**Background**

A rental firm hires out handling equipment to injection moulders. Its customers run presses of 900 to 3,500 t on three shifts. It needs a three-axis servo take-out robot that stands on the press's fixed platen, reaches down into the open mould, lifts out a large moulding and lays it down beside the press. Each unit moves to another press several times a year and is handled by crews who don't know it.

**Goals**

- Carry 25 kg, gripper included, with its centre up to 150 mm off the tool face.
- Take the part upright and lay it down flat, turned by 90 degrees.
- Strokes of at least 2,200 mm across the press, 1,000 mm along it and 1,800 mm down.
- In and out of the mould within 5 s; whole cycle within 15 s.
- Return to a taught point within 0.5 mm.
- Guides that last 15,000 hours.
- 120 robots a year, at a middle price.

**Constraints**

- Platen adapter: eight M20 threads, at 75 and 272 mm each side of the middle across the press, in two rows 260 mm apart.
- Grippers: six M8 screws on 170 x 85 mm, and two 10 mm dowels 104 mm apart.
- Press interface: Euromap 67.
- Supply: 220 V three-phase, 4.5 kW; air at 6 bar.
- No more than 3 m above the platen, and 1,000 kg, lifted in one piece.
- Drawn back, without gripper, it stands no more than 700 mm out from the platen's mould face, clear of the mould crane.
- If power fails, the arm stays up and the part stays gripped. If air fails, arm and wrist stay where they are.
- Hall air carries plastic dust and release-agent mist.

The maker is a machine builder with sheet-metal, welding, machining, coating and assembly shops. It buys castings, mouldings, formed plastics, extrusions, printed parts, electronics, drives and pneumatics from outside.

## Design

## What the strokes and the load ask

I allow 2,500 mm across, 1,200 mm along and 2,000 mm down, so that one robot suits more presses. The mould time and the cycle set the speeds: 2.4 m/s at the wrist, 1.28 m/s along the press and 1.6 m/s across it.

Estimated moving masses, to be weighed:

| Group | Mass |
|---|---|
| Carriage | 104 kg |
| Kick beam with nose | 162 kg |
| First arm stage | 46 kg |
| Second stage with wrist | 32 kg |
| Payload | 25 kg |

With the chains, about 375 kg traverses and 268 kg kicks.

## Getting 2 m of dive under a 3 m ceiling

| Choice | Taken | Rejected, and why |
|---|---|---|
| Vertical arm | Two telescopic stages, the second doubled by a belt | One-piece arm: guide top at 1.20 m + 1.80 m stroke + 0.03 m overrun = 3.03 m, before its cable loop |
| Reach along the press | The whole beam slides through the carriage | Fixed beam with a trolley: the arm can dive only in front of the platen, so a beam for 1,000 mm of travel would always stand over 1 m out |
| Linear drives | Toothed belts, motor on the carriage or nose | Ball screw: at 40 mm lead, 1.6 m/s needs 2,400 rpm; a 32 mm screw of 2.6 m whirls near 600 |
| Turning the part | Air cylinder and crank | Fourth servo: more mass and cable at the arm's end, for only two positions |

The sliding beam costs moving mass, but drawn back it leaves the tool face 503 mm from the platen's edge.

## Standing on the platen

With the arm fully out, the foot carries 375 kg at 2.3 m and about 280 kg of beam at 1.05 m: 11.3 kN m. About the foot's edge, 0.3 m out, it is 9.4 kN m; shared over the bolt rows, that alone puts about 5.2 kN on each of the two furthest M20 bolts; the kick's overhang adds to it.

The pedestal's flange runs out under the beam to 1,545 mm, so the last bolts are 0.86 m from the arm's outermost place. The beam is a 380 x 230 x 6 box (I = 6.5 x 10⁷ mm⁴). Past those bolts it bends 3,680 x 856³ / (3 x 206,000 x 6.5 x 10⁷) = 0.06 mm.

## The kick's short wheelbase

The rails are 1,600 mm, the longest seat that our gantry mill takes. Subtracting 1,200 stroke, 60 overrun, 120 for a block and 10 spare leaves 210 mm between block centres. At full reach the arm and part, 103 kg some 1.6 m ahead of the front blocks, load the rear pair with 103 x 9.81 x 1.6 / 0.21 = 7.7 kN, and the beam adds to that. Hence size 30 long blocks. A 6 mm diaphragm keeps the tube's tail square where it bears on the rear blocks.

## Forces on the three belts

All three have 10:1 planetary gearheads, taken at 95 %.

| Axis | Needs | Rated / peak at the belt | Reducer at peak |
|---|---|---|---|
| Traverse, 1.5 kW | 375 x 3.7 = 1,390 N to accelerate | 895 / 2,690 N | 137 of 310 N m |
| Kick, 750 W | 268 x 4 = 1,070 N to accelerate | 560 / 1,680 N | 68 of 70 N m |
| Lift, 2 kW | (46 + 2 x 57) x 9.81 = 1,570 N to hold | 1,590 / 4,780 N | 182 of 310 N m |

The second stage moves twice as far as the belt, so its weight counts twice. Holding alone would use up the lift motor's rating. An air cylinder of 50 mm bore with a 20 mm rod, at 4.5 bar, therefore takes 1,649 mm² x 0.45 = 740 N off it. A 9-litre tank in the kick beam keeps that force from rising above about 980 N as the arm goes down, too fast for the air to shed its heat.

## Holding the arm, and catching it

The lift motor's 20 N m brake holds 20 x 10 x 2π / 0.24 = 5,200 N, over three times the load without the balancer.

If the doubling belt breaks, the second stage with its part (57 kg) drops 1,035 mm onto a 12 kN honeycomb block. That crushes about 51 of its 85 mm, and all four ball blocks stay on their rails. Honeycomb gives only about 70 % of its height, here 59 mm. A block that yields at 10.5 kN crushes 58 mm; a falling mass of 58 kg would use up the rest, so the block's least force must be set once the stage is weighed. A 78 mm block would have less than 4 mm in hand, so the catch lug sits 7 mm above the slider plate's lower edge to make room for the longer one. 12 kN is more than the brake holds, so the first stage may slip meanwhile. That shortens the crush, since the block's seat gives way, but the arm sinks further; the catch is to be tested. Since it acts too late for anyone below, a spring latch, released by air, must hold the second stage to the nose whenever the arm rests at the top. This need is not met yet: the latch's bolt, its valve and the switch that proves it free have to be worked out.

Past both ends of the traverse, the kick and the lift a limit switch trips at 3 mm and a hydraulic absorber meets the axis at 5 mm. The traverse brings ½ x 375 x 1.6² = 480 J, about 540 J with its rotors, to 600 J absorbers. The switch trips too late to stop the motor's push: at peak, 2,690 N x 0.03 m makes it 621 J. The lift's 310 J likewise become 430 J, against 340 J. Both axes need stronger absorbers before release.

## The long thin second stage

It is a 136 x 70 x 3 steel channel with 75 mm lightening holes, a laced back against twisting and a 6 x 20 strip inside each flange. At 4 m/s² the payload puts 25 x 4 x 1.56 = 156 N m on it below the slider plate, and its own mass brings that to some 250 N m. Over a section modulus of 14,400 mm³ that is 17 MPa either way, on top of a steady 4.5 MPa from the load's overhang. That welds and hole edges bear this isn't shown: 15,000 h at 12 s are 4.5 million cycles with several kicks each, and their fatigue life has to be worked out.

## Turning the part

The 80 mm cylinder pushes 3.0 kN on a 50 mm crank and gives 119 N m with the plate upright. The load asks 25 x (9.81 + 6.6) x 0.223 = 91 N m as the arm speeds upward. Flipped, 65 N m is left, but there the load hangs below the pivot. Check valves on both ports lock the wrist when air or power goes.

## How the pieces are made at 120 a year

Casting patterns for the frame would pay back slowly and fix its sizes, so it is welded.

| Pieces | Material | Process, and what it asks |
|---|---|---|
| Pedestal, beams | S235 | Laser, bend, saw and weld; rail seats milled after welding, each with a datum shoulder |
| Carriage, nose, end plates | 6061-T6 | Milled from ground plate |
| First stage, wrist body | 6063-T6 | Extruded, then milled where rails and bearings sit |
| Second stage, brackets | S235 | Laser and bend |
| Hood, box, covers | DC01 | Laser and bend, many then welded; clinch nuts take the screws in hood and box |
| Traverse beam's end caps | ABS | Vacuum-formed, with 1 degree of draft |
| Axles, clevis, link | C45 | Turned or milled |
| Pivot and clevis pins | 42CrMo4 | Turned, hardened, ground |

Bought: rails and blocks, motors, gearheads, pulleys, belts, cylinders, absorbers, chains, valves and controls.

## Lines to a moving arm

Three energy chains carry the lines from axis to axis: one behind the traverse beam, one from the hood to the kick beam, one from the nose to the second stage's head. Tubes and the signal cable then run down inside the channel. The control box hangs behind the pedestal and holds the Euromap 67 socket.

## Building, moving and servicing

1. Weld and paint the frame; bolt and dowel the beam to the pedestal; fit rails, blocks and carriage.
2. Build the kick beam on the bench with tank, rails and saddle, and lower it onto the carriage's dowels.
3. Add the nose, first stage, second stage and wrist.
4. Hang the box, set the hood, lay the chains.

The saddle, the kick mount and the cheeks' joints to the nose plate use one round dowel hole and one slot, so hole-spacing errors don't stop assembly. Belts are tensioned by jack screws. Two M16 threads in the beam and one M12 in the kick beam's front take a three-legged sling. Only the lift has a brake, so the carriage and the kick beam could roll while the robot hangs and tip it. Two steel straps, 25 x 8 mm with holes 500 mm apart, lock them. On a slope of 15 degrees the carriage and all it bears, 350 kg without a part, pull 0.9 kN on a strap's M6 screws.

- **Carriage:** a strap runs from the traverse beam's front to the carriage plate's front edge, and bends over the 5 mm by which that edge stands back. It fits with the carriage 1,188 mm out, because at its inner end the carriage covers the inner M16 thread.
- **Kick beam:** a strap runs from the right cheek to the saddle, with the beam 405 mm forward of its rear end. Drawn right back, the centre of mass would by estimate lie just behind the beam's two threads; the 243 kg that kick bring it 243 x 405 / 880 = 112 mm forward, between the three. This is to be checked by weighing.

Between moves both straps are screwed to the traverse beam's front, and they must be back there before the robot is switched on. No switch proves that yet; for crews who don't know the robot, one must be added for each strap.

## Check against the brief

| Target | Verdict |
|---|---|
| 25 kg at 150 mm, turned 90 degrees | Met by calculation: 119 N m against 91 |
| Strokes | Met: 2,500, 1,200 and 2,000 mm |
| Mould time 5 s | Met by calculation: two dives of 1.2 s, two kicks of 260 mm in 0.5 s each, 0.5 s to grip = 3.9 s; a longer kick takes longer |
| Cycle 15 s | About 12 s; to be tested |
| 0.5 mm return | To be tested; the arm sways by some millimetres while it accelerates and must settle |
| Guides 15,000 h | Estimate 22,000 h for the kick blocks; to be tested |
| Platen, gripper, Euromap 67 | Met: M20 holes at 75 and 272 mm each side, rows 260 mm apart; six M8 holes on 170 x 85 mm, two 10 mm dowel holes 104 mm apart; 50-pole socket |
| 4.5 kW | Motors 4.25 kW + 24 V supply 0.16 kW = 4.41 kW before losses; the axes don't all pull at once; to be measured |
| Air at 6 bar | Met at full pressure; flip torque falls in proportion, and needs 6 x 91 / 119 = 4.6 bar before friction |
| 3 m height | Met: about 2.7 m |
| 1,000 kg | Met on paper: 770 kg estimated from similar robots, though adding up the pieces comes nearer 880; to be weighed |
| Lifted in one piece | Sling points and lock straps to be proof-loaded |
| 700 mm parked | Met: 503 mm |
| Power fails | Met by design: brake, locked wrist, grip valve open without current; to be tested |
| Air fails | Met by design: motor or brake holds the arm, check valves the wrist; to be tested. A vacuum gripper will lose its part: it needs a check valve and a vacuum tank, sized for the cups' leakage, and a valve that, only under current, parts the cups from the tank and vents them to let the part go |
| Dust and mist | Not met: blocks have wipers, still to be tested, but the box is fan-cooled without a filter. It needs one for dust and mist, and its cooling has to be worked out again |
| 120 a year | Processes chosen for it |
| Middle price | Not costed |

Other weak spots: the kick gearhead has 2 % in hand at motor peak, so its driver's torque must be limited (1,070 N ask only 44 N m), the flip uses 69.3 of its cylinder's 70 mm, and the belts run open between their guards, so the robot must stay inside the press's fence.

The model below still lacks the latch, the vacuum hold, the filter, the stronger absorbers and the straps' switches. All must be drawn and tested before release.

design.py (build123d, millimetres) builds the pieces and their assembly, and ends with product, the parts list, where each made piece names the folder of its shop programs. Part 1 of 6:

FILE: design.py
"""Three-axis servo take-out robot for large injection presses, with a telescopic arm and an air-flipped wrist."""

import functools
import math
from collections import defaultdict, namedtuple
from contextlib import contextmanager

from build123d import *


# Pieces that recur are built about their own origin. The others are built about the datum of their link: the middle
# of the foot's underside for the frame, and the same point moved to the arm's centre plane for all that travels.
X, Y, Z = Vector(1, 0, 0), Vector(0, 1, 0), Vector(0, 0, 1)
CUT, KEEP = Mode.SUBTRACT, Mode.INTERSECT

# ---- Strokes
ARM_X = -200
TRAVERSE = (0, 2500)
KICK = (-795, 405)
LIFT = (-1000, 0)  # of the first stage; the wrist goes twice as far
FLIP = (0, 90)

# ---- Screws: pitch, clearance hole, counterbore, head diameter, key. All but the covers' and the lock straps' screws are set with threadlocker.
Metric = namedtuple("Metric", "pitch clear sink head key")
METRIC = {3: Metric(0.5, 3.4, 6.5, 5.5, 2.5), 4: Metric(0.7, 4.5, 8, 7, 3), 5: Metric(0.8, 5.5, 9.5, 8.5, 4),
          6: Metric(1, 6.6, 11, 10, 5), 8: Metric(1.25, 9, 14, 13, 6), 10: Metric(1.5, 11, 17.5, 16, 8),
          12: Metric(1.75, 13.5, 20, 18, 10), 16: Metric(2, 17.5, 26, 24, 14), 20: Metric(2.5, 22, 33, 30, 17)}
COARSE = {5: 5.8, 6: 7}  # clearance holes to ISO 273 coarse, for a pattern that spans both flanges of a bent channel
CLINCH = {3: (4.2, 6.3, 1.5), 4: (5.4, 7.9, 2), 6: (8.7, 11, 4)}  # self-clinching nuts: shank, body, height
BACKING_T = 10  # tapped plates welded inside the beams' walls
LEAD = 0.5  # lead-in chamfer
PLAY = 0.05  # on pilots and sliding seats, off the shaft
DOWEL, BEAM_DOWEL = (8, 32), (12, 24)
DOWEL_SLOT = (DOWEL[0] + 2, DOWEL[0] + PLAY)  # length and width, for the second dowel of a pair

# ---- Profile rail guides, HG series
Guide = namedtuple("Guide", "width height pitch screw screw_length hole sink block_width block_height block_length across along depth gap")
GUIDE_30 = Guide(28, 26, 80, 8, 25, 9, 12, 60, 45, 120, 40, 60, 10, 6)
GUIDE_25 = Guide(23, 22, 60, 6, 25, 7, 9, 48, 40, 105, 35, 50, 8, 5.5)
GUIDE_20 = Guide(20, 17.5, 60, 5, 20, 6, 8.5, 44, 30, 92, 32, 50, 6, 4.5)
RAIL_END = 20
SEAT_T, SEAT_W, SHOULDER_H = 13, 40, 4  # plain bars are welded on, and the seats are then milled into them, each with a datum shoulder
SEAT_L = 1600  # the gantry's table takes no longer, so each traverse rail has two

# ---- Overrun: a limit switch trips just past each stroke's end, and then a shock absorber takes up the axis
Absorber = namedtuple("Absorber", "d length stroke button nut nut_t")
LARGE_ABSORBER, SMALL_ABSORBER = Absorber(33, 110, 30, 10, 41, 8), Absorber(25, 95, 25, 8, 32, 6)
ABSORBER_PITCH, TRIP, STOP_GAP = 1.5, 3, 5

# ---- Toothed belts of 8 mm pitch, with their pulleys, idlers and clamps
BELT_PITCH, BELT_BACK, BELT_TOOTH = 8, 2, 3.5
PITCH_LINE = 0.69  # from the pulley's tips to the belt's cords
WIDE, NARROW = 50, 30
IDLER_D, IDLER_EXTRA, IDLER_STANDOFF = 100, 10, 5  # the belts' high-flex cords bear being bent backward round this diameter
AXLE_FLANGE, AXLE_COLLAR, AXLE_PILOT, AXLE_SHORT, AXLE_WASHER = (52, 4), 31, (25, 6), 0.5, (9, 30, 3)
B6005, B6002 = (25, 32, 47, 12), (15, 20.4, 32, 9)  # bore, inner ring, outside, width
AXLE_SEAT, IDLER_SEAT, PIVOT_SEAT = B6005[0] - 0.01, B6005[2] - 0.02, B6002[2] - 0.02  # g6 and N7
IDLER_SEAT_DEPTH = B6005[3] + 0.1  # the outer rings stop short of the drum's shoulders when the inner rings are clamped on their spacer
NIP = 0.3  # the belt's tension presses its back so far onto the idlers
PULLEY_EXTRA, PULLEY_RIM, END_WASHER_T = 4, (4, 1.5), 4  # a rim's height and thickness
BLOCK_L, BLOCK_W, BLOCK_T, CAP_T, GRIP_LENGTH = 90, 76, 24, 20, 80
GROOVE_W, GROOVE_DEPTH = 5.5, 3.7
FOOT_L, FOOT_T, FOOT_WALL, FOOT_LUG, TAKE_UP, FOOT_RELIEF = 150, 16, 8, 12, 6, (55, 5)
LOCK_SLOT = (TAKE_UP + 3.3, 3.3)  # half length and half width: an M6 screw moves by the take-up each way
BLOCK_START = FOOT_L - FOOT_LUG - TAKE_UP - BLOCK_L
BELT_RISE = FOOT_T + BLOCK_T + BELT_BACK  # from an anchor's seat to the belt's back

# ---- Gearheads (10:1) and servo motors
RATIO = 10
Gearhead = namedtuple("Gearhead", "d body adapter pilot circle screw screw_length shaft key key_rise plate end_screw bush")
LARGE = Gearhead(140, 108, 62, 90, 120, 10, 25, 40, 12, 3, 20, 10, 57)
SMALL = Gearhead(90, 60, 30, 60, 80, 6, 16, 22, 6, 2.5, 15, 8, 38)
Motor = namedtuple("Motor", "flange length encoder pilot circle screw shaft shaft_length elbows")
LIFT_MOTOR = Motor(130, 230, 36, 110, 145, 8, 22, 45, True)
TRAVERSE_MOTOR = Motor(130, 150, 36, 110, 145, 8, 22, 45, False)
KICK_MOTOR = Motor(80, 78, 22, 70, 90, 5, 19, 26, False)
MOTOR_FLANGE_T, COLLAR_WALL, COLLAR_SLIT = 10, 13, 1.5
Drive = namedtuple("Drive", "gearhead motor belt teeth reach spread")  # from the pulley to the idlers' line, and along it to each idler
TRAVERSE_DRIVE = Drive(LARGE, TRAVERSE_MOTOR, WIDE, 40, 90, 58)
KICK_DRIVE = Drive(SMALL, KICK_MOTOR, NARROW, 32, 78, 58)
LIFT_DRIVE = Drive(LARGE, LIFT_MOTOR, WIDE, 30, 67, 68)

# ---- Energy chains
LINK_PITCH, LINK_H, LINK_WALL, LINK_BAR, LINK_PIN, LINK_BEND = 50, 45, 3, 3.5, 14, 28
LINK_SOLE = LINK_H / 2 + 2.5  # from an end link's pins to the face that it is screwed to
BROAD_CHAIN, SLIM_CHAIN = 95, 57

# ---- Pedestal
SOLE = (600, 320, 20)
SOLE_BOLTS = [(x, y) for x in (-272, -75, 75, 272) for y in (-130, 130)]  # M20, into the platen adapter
LEVELLING_AT = (230, 130)  # four jack screws level the beam before those bolts are tightened
PEDESTAL_W, SIDE_T, WEB_T, WEB_INSET = 200, 10, 8, 12
FLANGE_X, FLANGE_W, FLANGE_Z = (-475, 1545), 300, (504, 516)
FRONT_EDGE = [(295, SOLE[2]), (311, 143, 130), (1543, 363, 85), (1543, FLANGE_Z[0])]
BACK_EDGE = [(-470, FLANGE_Z[0]), (-470, 427, 30), (-268, 195, 70), (-300, SOLE[2])]
RIB_X = (-150, 190)
GUSSET_X, GUSSET = 145, (55, 150)
BOLT_X, BOLT_PITCH, BOLT_COUNT, BOLT_Y, WASHER_T = -428, 312, 7, 128, 2.5

# ---- Traverse beam
BEAM_W, BEAM_Z, BEAM_WALL, BEAM_R = 380, (528, 758), 6, 20
BEAM_H, BEAM_MID = BEAM_Z[1] - BEAM_Z[0], sum(BEAM_Z) / 2
BEAM_X, RAKE = (-637, 2735), 6.5  # the outer end and its cap lean back by the rake
PAD_W = 50
CAP_WALL, CAP_LAP, CAP_DRAFT, CAP_EDGE, INNER_CAP_L, OUTER_CAP_L = 2.2, 25, 1, 12, 78, 98
DIAPHRAGM_T, DIAPHRAGM_GAP, DIAPHRAGM_X = 6, 0.3, (-595, 2680)
TRAVERSE_RAIL_X, TRAVERSE_RAIL_L, TRAVERSE_RAIL_Y = -500, 3160, 150
TRAVERSE_BELT_Y, TRAVERSE_ANCHORS = -70, (-545, 2627)
Post = namedtuple("Post", "width height axis screw screw_length across absorber")
POST_L, POST_ROWS, POST_Y = 50, (-12, -38), 70
TALL_POST = Post(80, 88, 28, 10, 55, 28, LARGE_ABSORBER)
LOW_POST, SHORT_POST = TALL_POST._replace(height=52), Post(70, 46, 25, 8, 50, 24, SMALL_ABSORBER)
BACKING_X, BACKING_Y = ((-588, -488), (2573, 2673)), (-115, 135)
EYE_BOLT, NOSE_EYE_BOLT = 16, 12  # a three-legged sling hangs on both backing plates and on the bulkhead
DOG, TALL_DOG = (40, 12, 10), 44
SENSOR, SENSOR_GAP = (34, 18), 4
ZONE_X, ZONE_BAR = (1500, 2540), (20, 8)  # the cam that tells the press that the arm is outside it
TRAY_X, TRAY_W, TRAY_H, TRAY_BRACKETS = (1470, 2760), 106, 30, (1600, 2130, 2660)
BRACKET_T, BRACKET_FLANGE = 4, 40
STRAP, STRAP_X, STRAP_Z = (500, 25, 8), 750, (720, 680)  # between holes, width and thickness; where both hang between moves

# ---- Control box
SHEET, BEND_R = 2, 2
BOX_X, BOX_Y, BOX_Z, BOX_LIP = (490, 1390), (235, 715), (180, 525), 25
BOX_BRACKETS = (560, 1345)
DUCT_X, DUCT_Y, DUCT_Z = 1480, (355, 560), (305, 515)
STOP_BUTTON, START_BUTTON, BREAKER_AT = (360, 228), (460, 228), (595, 262)
BREAKER = (54, 45, 70)
PANEL_X, PANEL_Z, PANEL_Y = (520, 1360), (200, 505), 256
EARTH_AT, BOND_AT, EARTH_STUD, LUG_T, LUG_L, LUG_BARREL = (538, 362), (1415, 600), (5, 16), 1, 19, 6
GROMMET_LIP, GROMMET_BEAD, GROMMET_WALL, LEAD_HOLE = 2.5, 0.6, 2, 10
FAN_AT, FAN_D, FAN_CIRCLE = (890, 540), 172, 162
Unit = namedtuple("Unit", "width height depth")  # bought electrics, each on two screws
LARGE_DRIVER, SMALL_DRIVER, CONTROLLER = Unit(85, 170, 180), Unit(55, 170, 170), Unit(180, 80, 50)
SUPPLY, CONTACTOR, MAINS_FILTER, RESISTOR = Unit(160, 100, 40), Unit(45, 80, 90), Unit(60, 100, 60), Unit(30, 200, 60)
SAFETY_RELAY, EARTH_BAR = Unit(45, 100, 115), Unit(16, 130, 20)
VALVES, AIR_UNIT, REGULATOR = Unit(130, 80, 60), Unit(50, 130, 55), Unit(20, 26, 62)
PRESS_SOCKET, SOCKET_CUT, SOCKET_HOLES = (102, 56, 30), (74, 48), (92, 42)  # Euromap 67: a size 32 A bulkhead housing
ENTRY_FRAME, ENTRY_RIM, WINDOW_SILL = 12, (6, 16), 330
LARGE_BOARD, SMALL_BOARD, BOARD_T, BOARD_EDGE, STANDOFF, PLUG_H = (260, 130), (180, 100), 1.6, 5, 10, 7
PRESS_PLUGS = {"supply": (-110, 57), "bus": (-90, 57), "arm": (-55, 57), "forced stop": (-20, 57), "safety relay": (30, 57), "buttons": (90, 57),
               "press signals": (-95, -57), "press enables": (-40, -57), "press safety": (30, -57), "pendant": (88, -57)}
VALVE_PLUGS = {"bus": (-55, 42), "valves": (-60, -42), "wrist": (-25, -42), "lift switch": (14, -42), "lift limit": (32, -42), "pressure": (50, -42),
               "kick switch": (68, -42), "kick limit": (14, 42), "traverse limit": (32, 42), "zone switch": (50, 42), "traverse switch": (68, 42)}

# ---- Traverse carriage
RAIL_Z = BEAM_Z[1] + SEAT_T
DECK_T = 30
DECK_Z = (RAIL_Z + GUIDE_30.block_height, RAIL_Z + GUIDE_30.block_height + DECK_T)
DECK_X, DECK_Y, BLOCK_X = 260, (-185, 545), 195
NOTCH_X, NOTCH_Y = -127, (-115, TRAVERSE_BELT_Y + WIDE / 2 + IDLER_EXTRA / 2 + IDLER_STANDOFF)
BAY_X, BAY_Y, WING_FRONT, WING_Y = (-330, -150), 3, -28, 130  # the idlers' axles hang in the bay; the wing passes the belt's clamp
STAND_X, STAND_Y = (-378, -358), 80
TRAVERSE_PULLEY_X = -240
TRAVERSE_IDLER_Z = BEAM_Z[1] + BELT_RISE + IDLER_D / 2
KICK_BLOCKS_Y = (-190, 20)
SADDLE_X, SADDLE_SPINE, SADDLE_Y = (110, 155), 22, ((-230, -120), (-22, 70))
SADDLE_EARS, SADDLE_SCREW_X, SADDLE_SLOT_DEPTH, EAR_H = (-176, -8), 141, 17, 25
NIP_GUARD_X, NIP_GUARD_Y, NIP_GUARD_Z = (-302, -178), -104, 880
KICK_GUARD_X, KICK_GUARD_Y, KICK_GUARD_Z = (-362, -296), -45, 1050
STRIKER_Y, STRIKER = (-145, -5), (40, 45)
KEEL, KEEL_SWITCHES_X = (470, 40, 46), 190

# ---- Hood
HOOD_X, HOOD_Y, HOOD_Z = 230, (90, 545), 1275
LEG_X, LEG_Y, LEG_Z, LEG_FOOT_T = 141, 315, 943, 8
PILLAR_T, PILLAR_Y, PILLAR_TOP = 25, (470, 540), 1345
LID_T, LID_TOP, LID_LAP, LID_ROUND = 1.5, 1578, 25, 110
LID_SLOPE = [(100, LID_TOP, 40), (HOOD_X, 1462, 30)]
LID_EDGE = [(-HOOD_X, 1507), (73, 1507), (190, 1367), (HOOD_X, 1367)]
LID_SKIRT = 1440  # lower edge at the left and rear
HOOD_HOLES = [(-180 + 82 * i, 1443) for i in range(4)]
FENDER_X, FENDER_Y, FENDER_Z, FENDER_HOLES = 80, (110, 400), 1230, [(140, 1256), (215, 1256), (285, 1246), (318, 1246)]

# ---- Kick beam
KICK_W, KICK_Z, KICK_WALL, KICK_R, KICK_Y = 250, (938, 1168), 5, 15, (-658, 882)
KICK_H, KICK_MID = KICK_Z[1] - KICK_Z[0], sum(KICK_Z) / 2
KICK_RAIL_X, KICK_RAIL_Y, KICK_RAIL_L = 80, -690, SEAT_L
SADDLE_TOP = KICK_Z[0] - SEAT_T - GUIDE_30.block_height
KICK_BELT_Z, KICK_PULLEY_Y, KICK_ANCHORS = 1075, -100, (-615, 805)
PACKER, POST_BACKING = (110, 80), (54, 150)
TANK_D, TANK_Y, TANK_Z, TANK_FEET = 150, (-500, 100), 1030, (-400, 0)  # the balancer's air tank
VENT_AT, VENT = (-35, -450), (16, 24, 40)  # thread, body and length of the tank's vent valve
TAIL_CAP_L, TAIL_CAP_LEFT = 115, 26
TAIL_DIAPHRAGM_Y, TAIL_SNIPE = 860, 45
TAIL_WINDOW, TANK_RISE = (160, 170, 40), 28  # the tank is raised so far to pass the window
BULKHEAD_T, BULKHEAD_STOCK, BULKHEAD_Z, BULKHEAD_GATE = 20, 2, (815, 1176), (112, 842)  # the rails and their blocks pass through its gate

# ---- Nose
NOSE_X, NOSE_Y, NOSE_Z, CHEEK_T = 135, (-800, -775), (820, 1205), 20
CHEEK_FRONT, CHEEK_TOP = -818, 1211
CHEEK_HEEL = [(-616, 891, 20), (-636, 804, 10)]
CHEEK_HOLES = [(y, z) for y in (-728, -614) for z in (980, 1055, 1130)]
LEFT_CHEEK_TOP, GUARD_Y, GUARD_Z, GUARD_X = 1180, -1003, (815, 1015), -84
SHELF_X, SHELF_Y, SHELF_T = (-185, -82), (-992, -875), 32
TONGUE_X, BLOCK_RELIEF = 25, (-50, 836)  # the lift belt's lower block runs into the relief
LIFT_BELT_Y, LIFT_PULLEY_Z = -812, 945
LIFT_BELT_X = -NOSE_X + IDLER_STANDOFF + (WIDE + IDLER_EXTRA) / 2
BALANCER_AT, BALANCER_D, BALANCER_ROD, BALANCER_Z, BALANCER_STROKE = (82, -728), 56, 20, (985, 2140), 1070
BALANCER_SEAT_T, BALANCER_WALL, COUPLER_L = 60, (17, 1050), 55

# ---- Telescopic arm
STAGE_X, STAGE_Y, STAGE_Z, STAGE_WALLS, STAGE_RIB = 55, (-910, -840), (712, 2402), (4, 12), (10, 16)
END_T, END_REAR, ARM_RAIL_X, LAND_H, STAGE_STOCK = 15, -765, 30, 3, 0.5
REAR_RAIL_Z, REAR_RAIL_L, REAR_BLOCKS_Z = 770, 1480, (875, 1150)
FRONT_RAIL_Z, FRONT_RAIL_L, FRONT_BLOCKS_Z = 730, 1600, (1900, 2240)
CRUSH_BLOCK, CATCH_Y, CATCH_Z = (38, 16, 85), -930, (1832, 1852)
COVER_X, COVER_Y, COVER_T = (80, 132), (-894, -804), 1.2
DOUBLER_Y, TAKE_UP_BLOCK, TAKE_UP_EYE = -846, (88, 44, 15), 62
DOUBLER_TEETH, DOUBLER_HUB, SLEEVE_FLANGE, SLEEVE_BORE, SLEEVE_WASHER = 24, (20, 28), 40, 10.2, (10.5, 26, 2.5)
DOUBLER_R = round(DOUBLER_TEETH * BELT_PITCH / 2 / math.pi - PITCH_LINE, 2)
DOUBLER_X = STAGE_X + TAKE_UP_BLOCK[2] + IDLER_STANDOFF + (NARROW + IDLER_EXTRA) / 2
DOUBLER_Z = (STAGE_Z[0] + TAKE_UP_EYE, STAGE_Z[1] - TAKE_UP - TAKE_UP_EYE)
DOUBLER_BACK = DOUBLER_R + BELT_BACK
JAW, FIXED_JAW_Z, DRAG_Z, DRAG_T = (64, 58, 8), 1110, (2035, 2215), 10
CHANNEL_X, CHANNEL_Y, CHANNEL_Z, CHANNEL_T = 68, (-990, -920), (631, 2320), 3
WINDOW_D, WINDOW_Z, WINDOW_PITCH, WINDOW_COUNT = 75, 700, 111, 15
LACING_Y, LACING_TOP, LACING_Z, LACING_BAYS, LACING_WINDOW = (-942, -940), 1823, 740, 10, (57, 78, 54)
BOOM_T, BOOM_W, BOOM_HEAD, BOOM_TAPER = 6, 20, 35, 50  # a strip inside each flange's rear edge, which widens beside the slider plate
FLANK_T = CHANNEL_T + BOOM_T
SLIDER_T, SLIDER_Z = 12, (1825, 2295)
SLIDER_Y = STAGE_Y[0] - GUIDE_20.block_height
CREST_TOP, HORN_TOP, HORN_REAR, HORN_T = 2510, 1490, -922, 6
TERMINALS_AT, TERMINALS = (-46, 815), Unit(30, 96, 26)

# ---- Wrist
CUFF_X, CUFF_Y, CUFF_Z, CUFF_PLATE_T = 105, (-1022, -903), (580, 625), 6
WRIST_X, WRIST_Y, WRIST_Z, WRIST_WALLS, WRIST_WINDOW_Z = 65, (-1021, -911), 240, (16, 6), 366
WRIST_TAPER, WRIST_WINDOW_R = (383, -940), 9
PIVOT_Y, PIVOT_Z, CRANK, CRANK_ANGLE, KNUCKLE_X, HUB_R, EYE_R = -995, 265, 50, -30, 40, 20, 14
(CRANK_Y, CRANK_Z), FLIPPED_CRANK = ((PIVOT_Y + CRANK * math.cos(math.radians(CRANK_ANGLE + a)), PIVOT_Z + CRANK * math.sin(math.radians(CRANK_ANGLE + a))) for a in FLIP)
RAM_BORE, RAM_ROD, RAM_THREAD, RAM_SIDE, RAM_L, RAM_HOLES, RAM_STROKE = 80, 20, (16, 1.5, 28), 95.5, 124, 72, 70  # ISO 21287
RAM_PORT, RAM_ROD_OUT = (9.73, 0.907), 10  # ISO 21287: G 1/8, and the shoulder's stand-out with the rod drawn in
RAM_Y, RAM_PORTS_Z, ROD_NUT, ROD_FLATS, AIR_BAR = -966, (560, 476), (24, 8), (17, 8), 6
CLEVIS_TOP, CLEVIS_PIN_Z, CLEVIS_X, CLEVIS_WING, LINK_T, PIN_D = 366, 332, 18, 44, 16, 12
FORK_W, FORK_DEPTH, WING_Z = LINK_T + 0.4, 30, 348
FLIP_LINK_L = math.hypot(RAM_Y - CRANK_Y, CLEVIS_PIN_Z - CRANK_Z)
FLIP_STROKE = FLIPPED_CRANK[1] + math.sqrt(FLIP_LINK_L ** 2 - (RAM_Y - FLIPPED_CRANK[0]) ** 2) - CLEVIS_PIN_Z
SPACER_PILOT = 10
SPACER = (B6002[0] + 0.2, 20 - PLAY, WRIST_X - B6002[3] - KNUCKLE_X + SPACER_PILOT - PLAY)  # bore, outside, length
STOP_X, STOP_BLOCK, STOP_LEVEL, STOP_HEAD, STOP_SCREW_L = 34, (26, 28, 18), 325, 5.5, 30
TOOL_PLATE, TOOL_Y, TOOL_HOLES, TOOL_ROW, PAD_H, PAD_REBATE = (195, 125, 20), -1068, (85, 42.5), 26, 60, 3
OUTLET_Z, OUTLET_X, OUTLET_Y = 468, (97, 125), -945


# ======================================================================================================== Features

def bar(xs, ys, zs, mode=Mode.ADD):
    """A box between limits; a single number stands for that much to each side."""
    spans = [s if isinstance(s, tuple) else (-s, s) for s in (xs, ys, zs)]
    with Locations(tuple(sum(s) / 2 for s in spans)):
        Box(*(abs(s[1] - s[0]) for s in spans), mode=mode)


def rods(points, way, d, length, start=0, mode=Mode.ADD):
    with Locations(*[Plane(Vector(p) + way * start, z_dir=way) for p in points]):
        Cylinder(d / 2, length, align=(Align.CENTER, Align.CENTER, Align.MIN), mode=mode)


def holes(points, way, d, depth, start=0):
    rods(points, way, d, depth, start, CUT)


def tapped(points, way, d, depth, start=0):
    """A blind thread, with the tap drill running on under it."""
    holes(points, way, d, depth, start)
    holes(points, way, d - METRIC[d].pitch, depth + 2 * METRIC[d].pitch, start)


def lead_ins(points, way, d, lead=LEAD):
    """Chamfers the mouths of holes that run that way."""
    if lead:
        with Locations(*[Plane(Vector(p), z_dir=way) for p in points]):
            Cone(d / 2 + lead, d / 2 - lead, 2 * lead, align=(Align.CENTER, Align.CENTER, Align.MIN), mode=CUT)


def outline(plane, corners):
    """A polygon; a third number rounds that corner."""
    with BuildSketch(plane) as sketch:
        with BuildLine():
            ends = []
            for a, b, c in zip([corners[-1], *corners], corners, [*corners[1:], corners[0]]):
                corner = Vector(*b[:2])
                back, on = (Vector(*a[:2]) - corner).normalized(), (Vector(*c[:2]) - corner).normalized()
                radius, half = b[2] if len(b) > 2 else 0, math.radians(back.get_angle(on)) / 2
                ends.append((corner + back * radius / math.tan(half), corner + on * radius / math.tan(half)))
                if radius:
                    ThreePointArc(ends[-1][0], corner + (back + on).normalized() * (radius / math.sin(half) - radius), ends[-1][1])
            for (_, start), (end, _) in zip(ends, [*ends[1:], ends[0]]):
                if (end - start).length > 1e-6:
                    Line(start, end)
        make_face()
    return sketch.sketch


def prism(axis, span, corners, mode=Mode.ADD):
    """An outline in the other two coordinates, extruded along an axis."""
    low, high = sorted(span if isinstance(span, tuple) else (-span, span))
    plane = Plane.YZ.offset(low) if axis == X else Plane.XZ.offset(-low) if axis == Y else Plane.XY.offset(low)
    extrude(outline(plane, corners), high - low, dir=axis, mode=mode)


def oblong(us, vs, radius=0):
    (u0, u1), (v0, v1) = (s if isinstance(s, tuple) else (-s, s) for s in (us, vs))
    return [(u0, v0, radius), (u1, v0, radius), (u1, v1, radius), (u0, v1, radius)]


def beside(path, by):
    """A path moved to its left, with its corner radii made concentric."""
    ways = [(Vector(*b[:2]) - Vector(*a[:2])).normalized() for a, b in zip(path, path[1:])]
    moved = []
    for point, before, after in zip(path, [ways[0], *ways], [*ways, ways[-1]]):
        at = Vector(*point[:2]) + Z.cross(before + after) * by / (1 + before.dot(after))
        moved.append((at.X, at.Y, point[2] - math.copysign(by, before.cross(after).Z)) if len(point) > 2 else (at.X, at.Y))
    return moved


def folded(path, thickness):
    """The section of a bent sheet that lies to the left of a path."""
    return [*path, *beside(path, thickness)[::-1]]


def turned(profile, mode=Mode.ADD):
    """A body of revolution about Z from (radius, height) corners."""
    revolve(outline(Plane.XZ, profile), Axis.Z, mode=mode)


def frame(origin, x, z):
    return Plane(origin, x_dir=x, z_dir=z).location


def point(place, *at):
    return (place * Pos(*at)).position


def heading(place, way):
    return point(place, *way) - place.position


def square(circle, z=0):
    """Four points at 45 degrees on a bolt circle."""
    half = circle / 2 * math.cos(math.radians(45))
    return [(x, y, z) for x in (-half, half) for y in (-half, half)]


class Screws:
    """A set of screws: where their heads bear, the way they go in, how much they clamp and how deep the heads are sunk."""

    def __init__(self, d, length, heads, way, grip, sunk=0, kind="Cap screw"):
        self.d, self.length, self.heads, self.way = d, length, [Vector(h) for h in heads], way
        self.grip, self.sunk, self.kind = grip, sunk, kind

    def at(self, place):
        return Screws(self.d, self.length, [point(place, *h) for h in self.heads], heading(place, self.way), self.grip, self.sunk, self.kind)

    def clear(self, d=0):
        holes(self.heads, self.way, d or METRIC[self.d].clear, self.grip + 0.5, -0.5)
        if self.sunk:
            holes(self.heads, -self.way, METRIC[self.d].sink, self.sunk)

    def tap(self, through=0):
        if through:
            holes(self.heads, self.way, self.d, through, self.grip)
        else:
            tapped(self.heads, self.way, self.d, math.ceil(self.length - self.grip + 2 * METRIC[self.d].pitch), self.grip)

    def clinch(self, sheet):
        holes(self.heads, self.way, CLINCH[self.d][0], sheet, self.grip)

    def threads(self, depth):
        return [thread(self.d, h + self.way * self.grip, h + self.way * (self.grip + depth)) for h in self.heads]


class Dowels:
    """A set of dowels: where they cross the joint, the way they stand out of their seat, and how deep they sit in it."""

    def __init__(self, points, way, depth, size=DOWEL):
        self.points, self.way, self.depth, (self.d, self.length) = [Vector(p) for p in points], way, depth, size

    def seat(self, through=0):
        holes(self.points, -self.way, self.d, through or self.depth + 2)
        if not through:  # the drill runs on under the reamer
            core = self.d - 0.3
            holes(self.points, -self.way, core, self.depth + 2.5)
            with Locations(*[Plane(p - self.way * (self.depth + 2.5), z_dir=-self.way) for p in self.points]):
                Cone(core / 2, 0, 0.3 * core, align=(Align.CENTER, Align.CENTER, Align.MIN), mode=CUT)

    def eye(self, through):
        holes(self.points, self.way, self.d, through)

    def eye_and_slot(self, through, slot_depth=0):
        """The first dowel locates the piece in a round eye. The second only clocks it, in a slot that points at the first."""
        first, second = self.points
        holes([first], self.way, self.d, through)
        with BuildSketch(Plane(second, x_dir=second - first, z_dir=self.way)) as slot:
            SlotOverall(*DOWEL_SLOT)
        extrude(slot.sketch, slot_depth or through, dir=self.way, mode=CUT)


def thread(d, start, end, male=False, pitch=None):
    return {"male": male, "d": d, "pitch": pitch or METRIC[d].pitch, "from": list(start), "to": list(end)}


def buttons(d, length, heads, way, grip):
    return Screws(d, length, heads, way, grip, kind="Button screw")


# ========================================================================================= Places and screw patterns

# ---- Guides: a rail runs along its x, standing on z = 0
def rail_screws(guide, length):
    seat, end = guide.height - guide.sink, RAIL_END + (length - 2 * RAIL_END) % guide.pitch // 2
    return Screws(guide.screw, guide.screw_length, [(x, 0, seat) for x in range(end, length, guide.pitch)], -Z, seat, guide.sink)


def block_screws(guide, length, clamped):
    grip = length - guide.depth + 1
    heads = [(x * guide.along / 2, y * guide.across / 2, guide.block_height + grip) for x in (-1, 1) for y in (-1, 1)]
    return Screws(guide.screw, length, heads, -Z, grip, clamped - grip)


SIDES = (-1, 1)
TRAVERSE_RAILS = [Pos(TRAVERSE_RAIL_X, s * TRAVERSE_RAIL_Y, RAIL_Z) for s in SIDES]
TRAVERSE_BLOCKS = [Pos(x * BLOCK_X, s * TRAVERSE_RAIL_Y, RAIL_Z) for x in SIDES for s in SIDES]
KICK_RAILS = [frame((s * KICK_RAIL_X, KICK_RAIL_Y, KICK_Z[0] - SEAT_T), Y, -Z) for s in SIDES]
KICK_BLOCKS = [rail * Pos(y - KICK_RAIL_Y, 0, 0) for rail in KICK_RAILS for y in KICK_BLOCKS_Y]
REAR_RAILS = [frame((s * ARM_RAIL_X, STAGE_Y[1], REAR_RAIL_Z), Z, Y) for s in SIDES]
REAR_BLOCKS = [rail * Pos(z - REAR_RAIL_Z, 0, 0) for rail in REAR_RAILS for z in REAR_BLOCKS_Z]
FRONT_RAILS = [frame((s * ARM_RAIL_X, STAGE_Y[0], FRONT_RAIL_Z), Z, -Y) for s in SIDES]
FRONT_BLOCKS = [rail * Pos(z - FRONT_RAIL_Z, 0, 0) for rail in FRONT_RAILS for z in FRONT_BLOCKS_Z]
TRAVERSE_BLOCK_SCREWS = block_screws(GUIDE_30, 30, DECK_T)
KICK_BLOCK_SCREWS = block_screws(GUIDE_30, 30, SADDLE_TOP - DECK_Z[1])
REAR_BLOCK_SCREWS = block_screws(GUIDE_25, 25, NOSE_Y[1] - NOSE_Y[0])
FRONT_BLOCK_SCREWS = block_screws(GUIDE_20, 10, SLIDER_T)


# ---- Belt drives: the origin lies on the pulley's axis, in the face of the plate that looks at the belt;
# z points away from the motor, x along the belt and y from the belt toward the pulley
def belt_level(width):
    return IDLER_STANDOFF + (width + IDLER_EXTRA) / 2


def tip_radius(drive):
    return drive.teeth * BELT_PITCH / 2 / math.pi - PITCH_LINE


def pulley_span(drive):
    return belt_level(drive.belt) - (drive.belt + PULLEY_EXTRA) / 2, belt_level(drive.belt) + (drive.belt + PULLEY_EXTRA) / 2


def recess_floor(drive):
    """The end washer and the head of its screw lie flush in the pulley."""
    return pulley_span(drive)[1] - END_WASHER_T - drive.gearhead.end_screw


def idler_places(drive):
    return [Pos(s * drive.spread, -drive.reach, 0) for s in SIDES]


def idler_top(width):
    return IDLER_STANDOFF + width + IDLER_EXTRA


def axle_screw(gear):
    """Draws an idler's axle into its pilot, from the back of the plate."""
    return Screws(12, gear.plate + 15, [(0, 0, -gear.plate - WASHER_T)], Z, WASHER_T + gear.plate - AXLE_PILOT[1] + AXLE_SHORT)


def idler_screw(width):
    """Clamps both inner rings and their spacer on the axle."""
    return buttons(8, 16, [(0, 0, idler_top(width) + AXLE_WASHER[2])], -Z, AXLE_WASHER[2] + AXLE_SHORT)


def gearhead_screws(gear):
    return Screws(gear.screw, gear.screw_length, square(gear.circle, -gear.screw - 1), -Z, gear.plate - gear.screw - 1, gear.screw + 1)


def motor_face(gear):
    return -gear.plate - gear.body - gear.adapter


def motor_screws(drive):
    return Screws(drive.motor.screw, 20, square(drive.motor.circle, motor_face(drive.gearhead) - MOTOR_FLANGE_T), Z, MOTOR_FLANGE_T)


def collar_screw(drive):
    """Draws the slit collar of a gearhead's input onto the motor's shaft."""
    head = (drive.motor.shaft / 2 + 5, 5, motor_face(drive.gearhead) + drive.motor.shaft_length - 10)
    return Screws(5, 16, [head], -Y, 5 + COLLAR_SLIT / 2, 20)


def pulley_screw(drive):
    return Screws(drive.gearhead.end_screw, 25, [(0, 0, recess_floor(drive) + END_WASHER_T)], -Z, END_WASHER_T + 0.5)


TRAVERSE_DRIVE_AT = frame((TRAVERSE_PULLEY_X, NOTCH_Y[1], TRAVERSE_IDLER_Z + TRAVERSE_DRIVE.reach), X, -Y)
KICK_BELT_X = -NOSE_X - CHEEK_T - BELT_RISE
KICK_DECK_Z = KICK_BELT_Z + belt_level(NARROW)
KICK_DRIVE_AT = frame((KICK_BELT_X - IDLER_D / 2 - KICK_DRIVE.reach, KICK_PULLEY_Y, KICK_DECK_Z), -Y, -Z)
LIFT_DRIVE_AT = frame((-NOSE_X, LIFT_BELT_Y - IDLER_D / 2 - LIFT_DRIVE.reach, LIFT_PULLEY_Z), Z, X)
MOTOR_TURNS = {TRAVERSE_DRIVE: Rot(0, 0, 180), KICK_DRIVE: Rot(0, 0, 180), LIFT_DRIVE: Rot(0, 0, 0)}  # where the plugs look

# ---- Belt anchors: a block's x runs from the belt's side outward, and its teeth look up from z = 0
CAP_SCREWS = Screws(6, 35, [(x, s * (BLOCK_W / 2 - 6.5), BELT_BACK + CAP_T) for x in (16, 48, 80) for s in SIDES], -Z, BELT_BACK + CAP_T)
LOCK_SCREWS = Screws(6, 16, [(x, -BLOCK_W / 2 - FOOT_WALL, -BLOCK_T / 2) for x in (7, 32, 64)], Y, FOOT_WALL)
FOOT_SCREWS = Screws(8, 20, [(x, s * 26, 7) for x in (12, 30) for s in SIDES], -Z, 7, FOOT_T - 7)
BACKED_FOOT_SCREWS = Screws(8, 25, FOOT_SCREWS.heads, -Z, FOOT_SCREWS.grip + BEAM_WALL, FOOT_SCREWS.sunk)
BLOCK_ON_FOOT = Pos(BLOCK_START, 0, FOOT_T + BLOCK_T)


def jack_screws(grip):
    return Screws(8, 35, [(BLOCK_L + grip, s * 15, -BLOCK_T / 2 - 2) for s in SIDES], -X, grip)


TRAVERSE_FEET = [frame((x, TRAVERSE_BELT_Y, BEAM_Z[1]), X * s, Z) for x, s in zip(TRAVERSE_ANCHORS, SIDES)]
KICK_FEET = [frame((-NOSE_X - CHEEK_T, y, KICK_BELT_Z), Y * s, -X) for y, s in zip(KICK_ANCHORS, SIDES)]
PACKER_T = NOSE_X + CHEEK_T - KICK_W / 2
LIFT_GRIPS = [frame((LIFT_BELT_X, LIFT_BELT_Y + BELT_BACK, z - s * BLOCK_L), Z * s, -Y)
              for z, s in zip((STAGE_Z[0], STAGE_Z[1] - TAKE_UP), SIDES)]
LIFT_JACKS = [jack_screws(END_T), jack_screws(END_T + TAKE_UP)]


# ---- End stops: an absorber's z looks at what it stops, from the face that its front nut bears on; a post's x does likewise
def absorber_front(absorber):
    return absorber.nut_t + absorber.d // 3


def absorber_reach(absorber):
    """From the face that holds an absorber to the striker at the end of its stroke."""
    return absorber_front(absorber) + absorber.stroke + absorber.button + STOP_GAP


def post_screws(post, wall):
    """wall: what they pass on their way to a backing plate."""
    seat = post.screw_length - wall - BACKING_T
    return Screws(post.screw, post.screw_length, [(x, s * post.across, seat) for x in POST_ROWS for s in SIDES], -Z, seat + wall, post.height - seat)


TRAVERSE_POST_SCREWS, KICK_POST_SCREWS = post_screws(TALL_POST, BEAM_WALL), post_screws(SHORT_POST, KICK_WALL)
TRAVERSE_STOPS = [frame((ARM_X + end + s * (KEEL[0] / 2 + absorber_reach(LARGE_ABSORBER)), POST_Y, BEAM_Z[1]), -X * s, Z) for end, s in zip(TRAVERSE, SIDES)]
KICK_STOPS = [frame((0, y - end + s * absorber_reach(SMALL_ABSORBER), KICK_Z[0]), -Y * s, -Z) for y, end, s in zip(STRIKER_Y, KICK[::-1], SIDES)]
LIFT_STOPS = [frame((0, sum(NOSE_Y) / 2, z), X, -Z * s) for z, s in zip(STAGE_Z, SIDES)]
TONGUE_TOP = STAGE_Z[1] + LIFT[0] - (NOSE_Z[0] - STAGE_Z[0])
LIFT_ABSORBERS_OUT = NOSE_Z[0] - STAGE_Z[0] - absorber_reach(SMALL_ABSORBER)
EYE_BOLTS = [Vector(sum(span) / 2, 0, BEAM_Z[1]) for span in BACKING_X]

# ---- Switches look along their x, and dogs run along theirs
SENSOR_SCREWS = Screws(3, 25, [(x - SENSOR[0], 0, SENSOR[1]) for x in (6, 16)], -Z, SENSOR[1])
SENSOR_REACH = DOG[2] + SENSOR_GAP
TRAVERSE_SENSOR = frame((DECK_X, -110, BEAM_Z[1] + TALL_DOG + SENSOR_GAP), -Z, X)
KICK_SENSOR = frame((KICK_W / 2 + SENSOR_REACH, LEG_Y, 1129), -X, -Y)
LIFT_SENSOR = frame((-CHANNEL_X - SENSOR_REACH, -979, LEFT_CHEEK_TOP + SHELF_T), X, Z)
TRAVERSE_LIMIT, ZONE_SENSOR = (frame((KEEL_SWITCHES_X, POST_Y + s * KEEL[1] / 2, BEAM_Z[1] + SENSOR_REACH), -Z, Y * s) for s in SIDES)
KICK_LIMIT = frame((STRIKER[0] / 2, sum(STRIKER_Y) / 2, KICK_Z[0] - SENSOR_REACH), Z, X)
LIFT_LIMIT = frame((-STAGE_X - SENSOR_REACH, -890, LEFT_CHEEK_TOP + SHELF_T), X, Z)
DOG_SCREWS = Screws(4, 10, [(s * 12, 0, 5) for s in SIDES], -Z, 5, TALL_DOG)
TRAVERSE_DOG = Pos(ARM_X + DECK_X + SENSOR[1] / 2, TRAVERSE_SENSOR.position.Y, BEAM_Z[1])
KICK_DOG = frame((KICK_W / 2, 480, KICK_SENSOR.position.Z), Y, X)
LIFT_DOG = frame((-CHANNEL_X, LIFT_SENSOR.position.Y, LIFT_SENSOR.position.Z + SENSOR[1] / 2), Z, -X)


def under(sensor):
    """Where a flat dog stands when a switch looks at its middle."""
    return point(sensor, SENSOR_REACH, 0, SENSOR[1] / 2)


def limit_dogs(sensor, stroke, way):
    """A dog just past each end of a stroke; way is how the switch moves over them."""
    return [frame(under(sensor) + way * (end + s * (TRIP + DOG[0] / 2)), way, heading(sensor, -X)) for end, s in zip(stroke, SIDES)]


TRAVERSE_LIMIT_DOGS = limit_dogs(Pos(ARM_X, 0, 0) * TRAVERSE_LIMIT, TRAVERSE, X)
KICK_LIMIT_DOGS, LIFT_LIMIT_DOGS = limit_dogs(KICK_LIMIT, KICK, -Y), limit_dogs(LIFT_LIMIT, LIFT, -Z)
ZONE_CAM = Pos(sum(ZONE_X) / 2, under(ZONE_SENSOR).Y, BEAM_Z[1])
ZONE_SCREWS = buttons(4, 16, [(i * 330, 0, ZONE_BAR[1]) for i in (-1.5, -0.5, 0.5, 1.5)], -Z, ZONE_BAR[1])


# ---- Energy chains: x runs along the fixed run, z toward the moving run
class Chain:
    """A chain of count links from a fixed first link to a last link, whose pin lies at (reach, height)."""

    def __init__(self, name, width, place, count, reach, height, feet):
        self.name, self.width, self.place, self.count, self.reach, self.height, self.feet = name, width, place, count, reach, height, feet

    def lay(self, start, sag):
        """The hinge angles, and each link's pin and heading, when the bend begins at link start and falls short of a half turn by sag."""
        end = start + (180 - sag) / LINK_BEND
        angles = [LINK_BEND * max(0, min(i + 1, end) - max(i, start)) for i in range(self.count - 1)] + [sag]
        links, x, z, turn = [], 0, 0, 0
        for angle in angles:
            turn += angle
            links.append((x, z, turn))
            x, z = x + LINK_PITCH * math.cos(math.radians(turn)), z + LINK_PITCH * math.sin(math.radians(turn))
        return angles, links

    def pose(self, travel=0):
        """The chain as it lies when its moving end has gone so far toward the bend."""
        start, sag = ((self.reach + travel) / LINK_PITCH + self.count - 180 / LINK_BEND) / 2, 0
        for _ in range(40):
            (x, z, _), (x1, z1, _), (x2, z2, _) = (self.lay(start + a, sag + b)[1][-1] for a, b in ((0, 0), (1e-4, 0), (0, 1e-4)))
            dx, dz, det = self.reach + travel - x, self.height - z, ((x1 - x) * (z2 - z) - (x2 - x) * (z1 - z)) / 1e-4
            start, sag = start + (dx * (z2 - z) - dz * (x2 - x)) / det, sag + (dz * (x1 - x) - dx * (z1 - z)) / det
        return self.lay(start, sag)

    @functools.cached_property
    def links(self):
        return [self.place * Pos(x, 0, z) * Rot(0, -turn, 0) for x, z, turn in self.pose()[1]]

    def screws(self, end, packing=0):
        """The screws of the first (0) or last (-1) link."""
        side = self.feet[end]
        heads = [(LINK_PITCH / 2, s * (self.width / 2 - 14), side * (LINK_H / 2 - LINK_BAR)) for s in SIDES]
        return buttons(4, 12, heads, Z * side, LINK_SOLE - LINK_H / 2 + LINK_BAR + packing).at(self.links[end])


TRAVERSE_CHAIN = Chain("traverse chain", BROAD_CHAIN, Pos(1480, 410, 693), 38, -1360, 274, (-1, 1))
KICK_CHAIN = Chain("kick chain", SLIM_CHAIN, frame((42, 345, 1400), Y, -Z), 39, -690, 1400 - KICK_Z[1] - SHEET - LINK_SOLE, (1, -1))
LIFT_CHAIN = Chain("lift chain", SLIM_CHAIN, frame((-210, -958, 1290), Z, X), 35, 1150, 207, (-1, -1))
TRAY_Y, TRAY_Z = TRAVERSE_CHAIN.place.position.Y, TRAVERSE_CHAIN.place.position.Z - LINK_SOLE
ROW = 8  # lanes lie so far to each side of a chain's pitch line


class Lane(namedtuple("Lane", "d level across row")):
    """A line from the control box to the carriage: its level in the box's window, and its place in the traverse chain."""

    @property
    def entry(self):
        return TRAY_Y + self.across, WINDOW_SILL + 12 + 13 * self.level


LANES = {"lift motor": Lane(11, 0, -30, -ROW), "kick motor": Lane(9, 1, -30, ROW), "lift encoder": Lane(7, 2, -10, -ROW), "kick encoder": Lane(7, 3, -10, ROW),
         "air": Lane(10, 4, 10, -ROW), "traverse encoder": Lane(7, 5, 10, ROW), "arm": Lane(8, 6, 30, -ROW), "traverse motor": Lane(10, 7, 30, ROW)}
EARTH_ENTRY = (TRAY_Y - 41, 390)

# ---- Frame
FLANGE_SCREWS = Screws(12, 30, [(BOLT_X + i * BOLT_PITCH, s * BOLT_Y, FLANGE_Z[0] - WASHER_T) for i in range(BOLT_COUNT) for s in SIDES],
                       Z, WASHER_T + FLANGE_Z[1] - FLANGE_Z[0])
LEVELLING_SCREWS = [Screws(20, 30, [(x * LEVELLING_AT[0], y * LEVELLING_AT[1], 30) for x in SIDES], -Z, 30 - SOLE[2]) for y in SIDES]
BEAM_DOWELS = Dowels([(BOLT_X + i * BOLT_PITCH, BOLT_Y, FLANGE_Z[1]) for i in (0.5, BOLT_COUNT - 1.5)], -Z, BEAM_DOWEL[1] / 2, BEAM_DOWEL)
CAPS = [frame((x - s * CAP_LAP, 0, BEAM_MID), Y * s, X * s) for x, s in zip(BEAM_X, SIDES)]
BRACKET_SCREWS = Screws(6, 12, [(-BRACKET_FLANGE / 2 - BRACKET_T, BEAM_W / 2 + BRACKET_T, z) for z in (570, 607.5, 645)], -Y, BRACKET_T)
HANGER_SCREWS = Screws(6, 12, [(-BRACKET_FLANGE / 2 - BRACKET_T, y, BOX_Z[1] - SHEET) for y in (290, 475, 660)], Z, SHEET)
STRAPS = [frame((STRAP_X, -BEAM_W / 2, z), X, -Y) for z in STRAP_Z]
STRAP_SCREWS = Screws(6, 16, [(s * STRAP[0] / 2, 0, STRAP[2]) for s in SIDES], -Z, STRAP[2])
# For a move, one strap runs from its upper left thread in the beam to the carriage plate, the other from the saddle to the right cheek
CARRIAGE_LOCK = (0, DECK_Y[0], sum(DECK_Z) / 2)
KICK_LOCKS = [(SADDLE_X[1], y, (DECK_Z[1] + SADDLE_TOP) / 2) for y in (-148, -148 - STRAP[0])]
LOCK_THREAD = (6, 10)


def cap_gap(z):
    """The room between the beam and a cap's drafted wall, at a depth z from the cap's rim."""
    return 0.6 + (CAP_LAP + 15 - z) * math.tan(math.radians(CAP_DRAFT))


def cap_screws(rake):
    """In a cap's own frame: one screw on top and two below. They draw the broad, thin walls down onto the beam."""
    sets = []
    for s, xs in ((1, (0,)), (-1, (-110, 110))):
        z = CAP_LAP / 2 - s * BEAM_H / 2 * math.tan(math.radians(rake))
        grip = cap_gap(z - 4) + CAP_WALL
        sets.append(buttons(5, 10, [(x, s * (BEAM_H / 2 + grip), z) for x in xs], -Y * s, grip))
    return sets


# ---- Control box
def unit_screws(unit, length=10):
    return Screws(4, length, [(0, s * (unit.height / 2 + 6), 3) for s in SIDES], -Z, 3)


def on_panel(x, z):
    return frame((x, PANEL_Y, z), X, Y)


def board_holes(size):
    return [(x * (size[0] / 2 - BOARD_EDGE), y * (size[1] / 2 - BOARD_EDGE), 0) for x in (-1, 0, 1) for y in SIDES]


PANEL_UNITS = {"Lift driver": (LARGE_DRIVER, on_panel(1270, 380)), "Traverse driver": (LARGE_DRIVER, on_panel(1165, 380)),
               "Kick driver": (SMALL_DRIVER, on_panel(1075, 380)), "Braking resistor": (RESISTOR, frame((1200, PANEL_Y, 240), Z, Y)),
               "Motion controller": (CONTROLLER, on_panel(640, 435)), "Power supply": (SUPPLY, on_panel(630, 280)),
               "Mains filter": (MAINS_FILTER, on_panel(765, 280)), "Safety relay": (SAFETY_RELAY, on_panel(845, 280)),
               "First contactor": (CONTACTOR, on_panel(915, 280)), "Second contactor": (CONTACTOR, on_panel(985, 280)),
               "Earth bar": (EARTH_BAR, frame((672, PANEL_Y, EARTH_AT[1]), Z, Y))}
PRESS_BOARD = on_panel(892, 432) * Pos(0, 0, STANDOFF - SHEET)
EARTH_PLACE = on_panel(*EARTH_AT)
EARTH_LUGS = [EARTH_PLACE * Pos(0, 0, LUG_T * (i + 1)) * Rot(0, 0, 90 * i) for i in range(2)]
BOND_PLACE = frame((BOND_AT[0], BEAM_W / 2, BOND_AT[1]), -Z, Y)  # where the beam is earthed

BOND_SCREW = Screws(5, 8, [(0, 0, 2 * LUG_T)], -Z, 2 * LUG_T).at(BOND_PLACE)
LEAD_HOLE_AT = Vector(LEG_X + 55, LEG_Y - SENSOR[1] / 2, HOOD_Z + SHEET)  # for the kick switch's lead
VALVE_BOARD = Pos(-115, 400, HOOD_Z + STANDOFF)
VALVES_AT = Pos(30, 170, HOOD_Z + SHEET)
AIR_UNIT_AT = frame((BOX_X[0], 620, 380), -Y, -X)
BUTTONS_AT = [frame((BOX_X[1], *at), Y, X) for at in (STOP_BUTTON, START_BUTTON)]
BREAKER_PLACE = frame((BOX_X[1], *BREAKER_AT), Y, X)
BREAKER_SCREWS = buttons(4, 10, [(s * (BREAKER[0] / 2 + 8), 0, 0) for s in SIDES], -Z, SHEET)
INLETS = [frame((BOX_X[0], y, z), Y, -X) for y, z in ((480, 230), (390, 440), (620, 490))]  # mains, pendant, air
PRESS_SOCKET_AT = frame((BOX_X[0], 490, 440), Y, -X)
SOCKET_SCREWS = buttons(4, 10, [(x * SOCKET_HOLES[0] / 2, y * SOCKET_HOLES[1] / 2, 4) for x in SIDES for y in SIDES], -Z, 4).at(PRESS_SOCKET_AT)
FAN_SCREWS = buttons(4, 16, [Vector(*FAN_AT, BOX_Z[0] - 3) + Vector(p) for p in square(FAN_CIRCLE)], Z, SHEET + 3)
DOOR_SCREWS = buttons(4, 8, [(x, BOX_Y[1] + SHEET, z) for x in (560, 940, 1320) for z in (BOX_Z[0] + 15, BOX_Z[1] - 15)], -Y, SHEET)


# ---- Carriage and hood
def from_below(points):
    return Screws(8, 35, [(x, y, DECK_Z[0] + 9) for x, y in points], Z, DECK_T - 9, 9)


MOUNT_SCREWS = Screws(10, 45, [(NOTCH_X - 11, NOTCH_Y[1] + LARGE.plate / 2, DECK_Z[1] + EAR_H)], -Z, EAR_H)
STAND_SCREWS = from_below([(sum(STAND_X) / 2, y) for y in (5, 60)])
PILLAR_SCREWS = from_below([(-HOOD_X - PILLAR_T / 2, y) for y in (PILLAR_Y[0] + 15, PILLAR_Y[1] - 15)])
STOOL_SCREWS = from_below([(HOOD_X - PILLAR_T / 2, y) for y in (350, 510)])
KEEL_SCREWS = Screws(10, 40, [(s * x, POST_Y, DECK_Z[1] - 11) for x in (25, 100, 218) for s in SIDES], -Z, DECK_T - 11, 11)
SADDLE_SCREWS = Screws(10, 45, [(s * SADDLE_SCREW_X, y, SADDLE_TOP - 11) for y in (-162, -134, 10, 54) for s in SIDES], -Z, SADDLE_TOP - DECK_Z[1] - 11, 11)
SADDLE_DOWELS = Dowels([(s * SADDLE_SCREW_X, 32, DECK_Z[1]) for s in SIDES], Z, DOWEL[1] / 2)
STRIKER_SCREWS = Screws(10, 45, [(0, sum(STRIKER_Y) / 2 + i * 50, DECK_Z[1] + 11) for i in (-1, 0, 1)], Z, SADDLE_TOP - DECK_Z[1] - 11, 11)
CORNER_SCREWS = Screws(8, 35, [(STAND_X[0], NOTCH_Y[1] + LARGE.plate / 2, z) for z in (900, 975)], X, STAND_X[1] - STAND_X[0])
KICK_DECK_SCREWS = Screws(8, 30, [(sum(STAND_X) / 2, y, KICK_DECK_Z + SMALL.plate) for y in (-20, 22, 65)], -Z, SMALL.plate)
MOUNT_TOP, KICK_MOUNT_Y = TRAVERSE_DRIVE_AT.position.Z + LARGE.d / 2 + 5, (KICK_PULLEY_Y - 88, KICK_PULLEY_Y + 88)
TRAVERSE_GUARD_SCREWS = buttons(4, 10, [(TRAVERSE_PULLEY_X + s * 30, NOTCH_Y[1] + LARGE.plate / 2, MOUNT_TOP + SHEET) for s in SIDES], -Z, SHEET)
KICK_GUARD_SCREWS = buttons(4, 10, [(x, KICK_MOUNT_Y[0] - SHEET, KICK_DECK_Z + SMALL.plate / 2) for x in (-348, -310)], Y, SHEET)
KICK_DOWELS = Dowels([(sum(STAND_X) / 2, y, KICK_DECK_Z) for y in (1, 44)], Z, DOWEL[1] - SMALL.plate)
LEG_SCREWS = Screws(8, 25, [(HOOD_X - PILLAR_T / 2, y, LEG_Z) for y in (340, 490)], -Z, LEG_FOOT_T)
HOOD_SCREWS = Screws(6, 16, [(-HOOD_X + SHEET, sum(PILLAR_Y) / 2, z) for z in (1298, 1330)], -X, SHEET)
TOW_SCREWS = Screws(6, 16, [(HOOD_X + BRACKET_T, TRAY_Y + s * 30, 895) for s in SIDES], -X, BRACKET_T)
PERCH_SCREWS = buttons(4, 8, [(KICK_CHAIN.place.position.X + s * 18, 315, HOOD_Z + SHEET + BRACKET_T) for s in SIDES], -Z, BRACKET_T)
FENDER_SCREWS = buttons(4, 10, [(FENDER_X + 21, y, HOOD_Z - CHANNEL_T) for y in (FENDER_Y[0] + 20, FENDER_Y[1] - 20)], Z, CHANNEL_T)
LID_FRONT_SCREWS = buttons(4, 8, [(x, HOOD_Y[0] - LID_T, z) for x, z in ((-105, 1519), (146, 1438))], Y, LID_T)
LID_SIDE_SCREWS = [buttons(4, 8, [(s * (HOOD_X + LID_T), y, z + LID_LAP / 2) for y in (182, 462)], -X * s, LID_T)
                   for s, z in zip(SIDES, (LID_SKIRT, LID_EDGE[-1][1]))]

# ---- Kick beam and nose
TAIL_AT = Pos(0, KICK_Y[1] + BEND_R + 0.5, KICK_MID) * Rot(RAKE, 0, 0)
TAIL_SCREWS = [buttons(5, 8, [(s * (KICK_W / 2 + SHEET), y, z) for y, z in at], -X * s, SHEET)
               for s, at in zip(SIDES, (((862, 1134), (880, 972)), ((795, 1134), (812, 972))))]
TANK_SCREWS = Screws(8, 16, [(s * 20, y, KICK_Z[0]) for y in TANK_FEET for s in SIDES], Z, KICK_WALL)
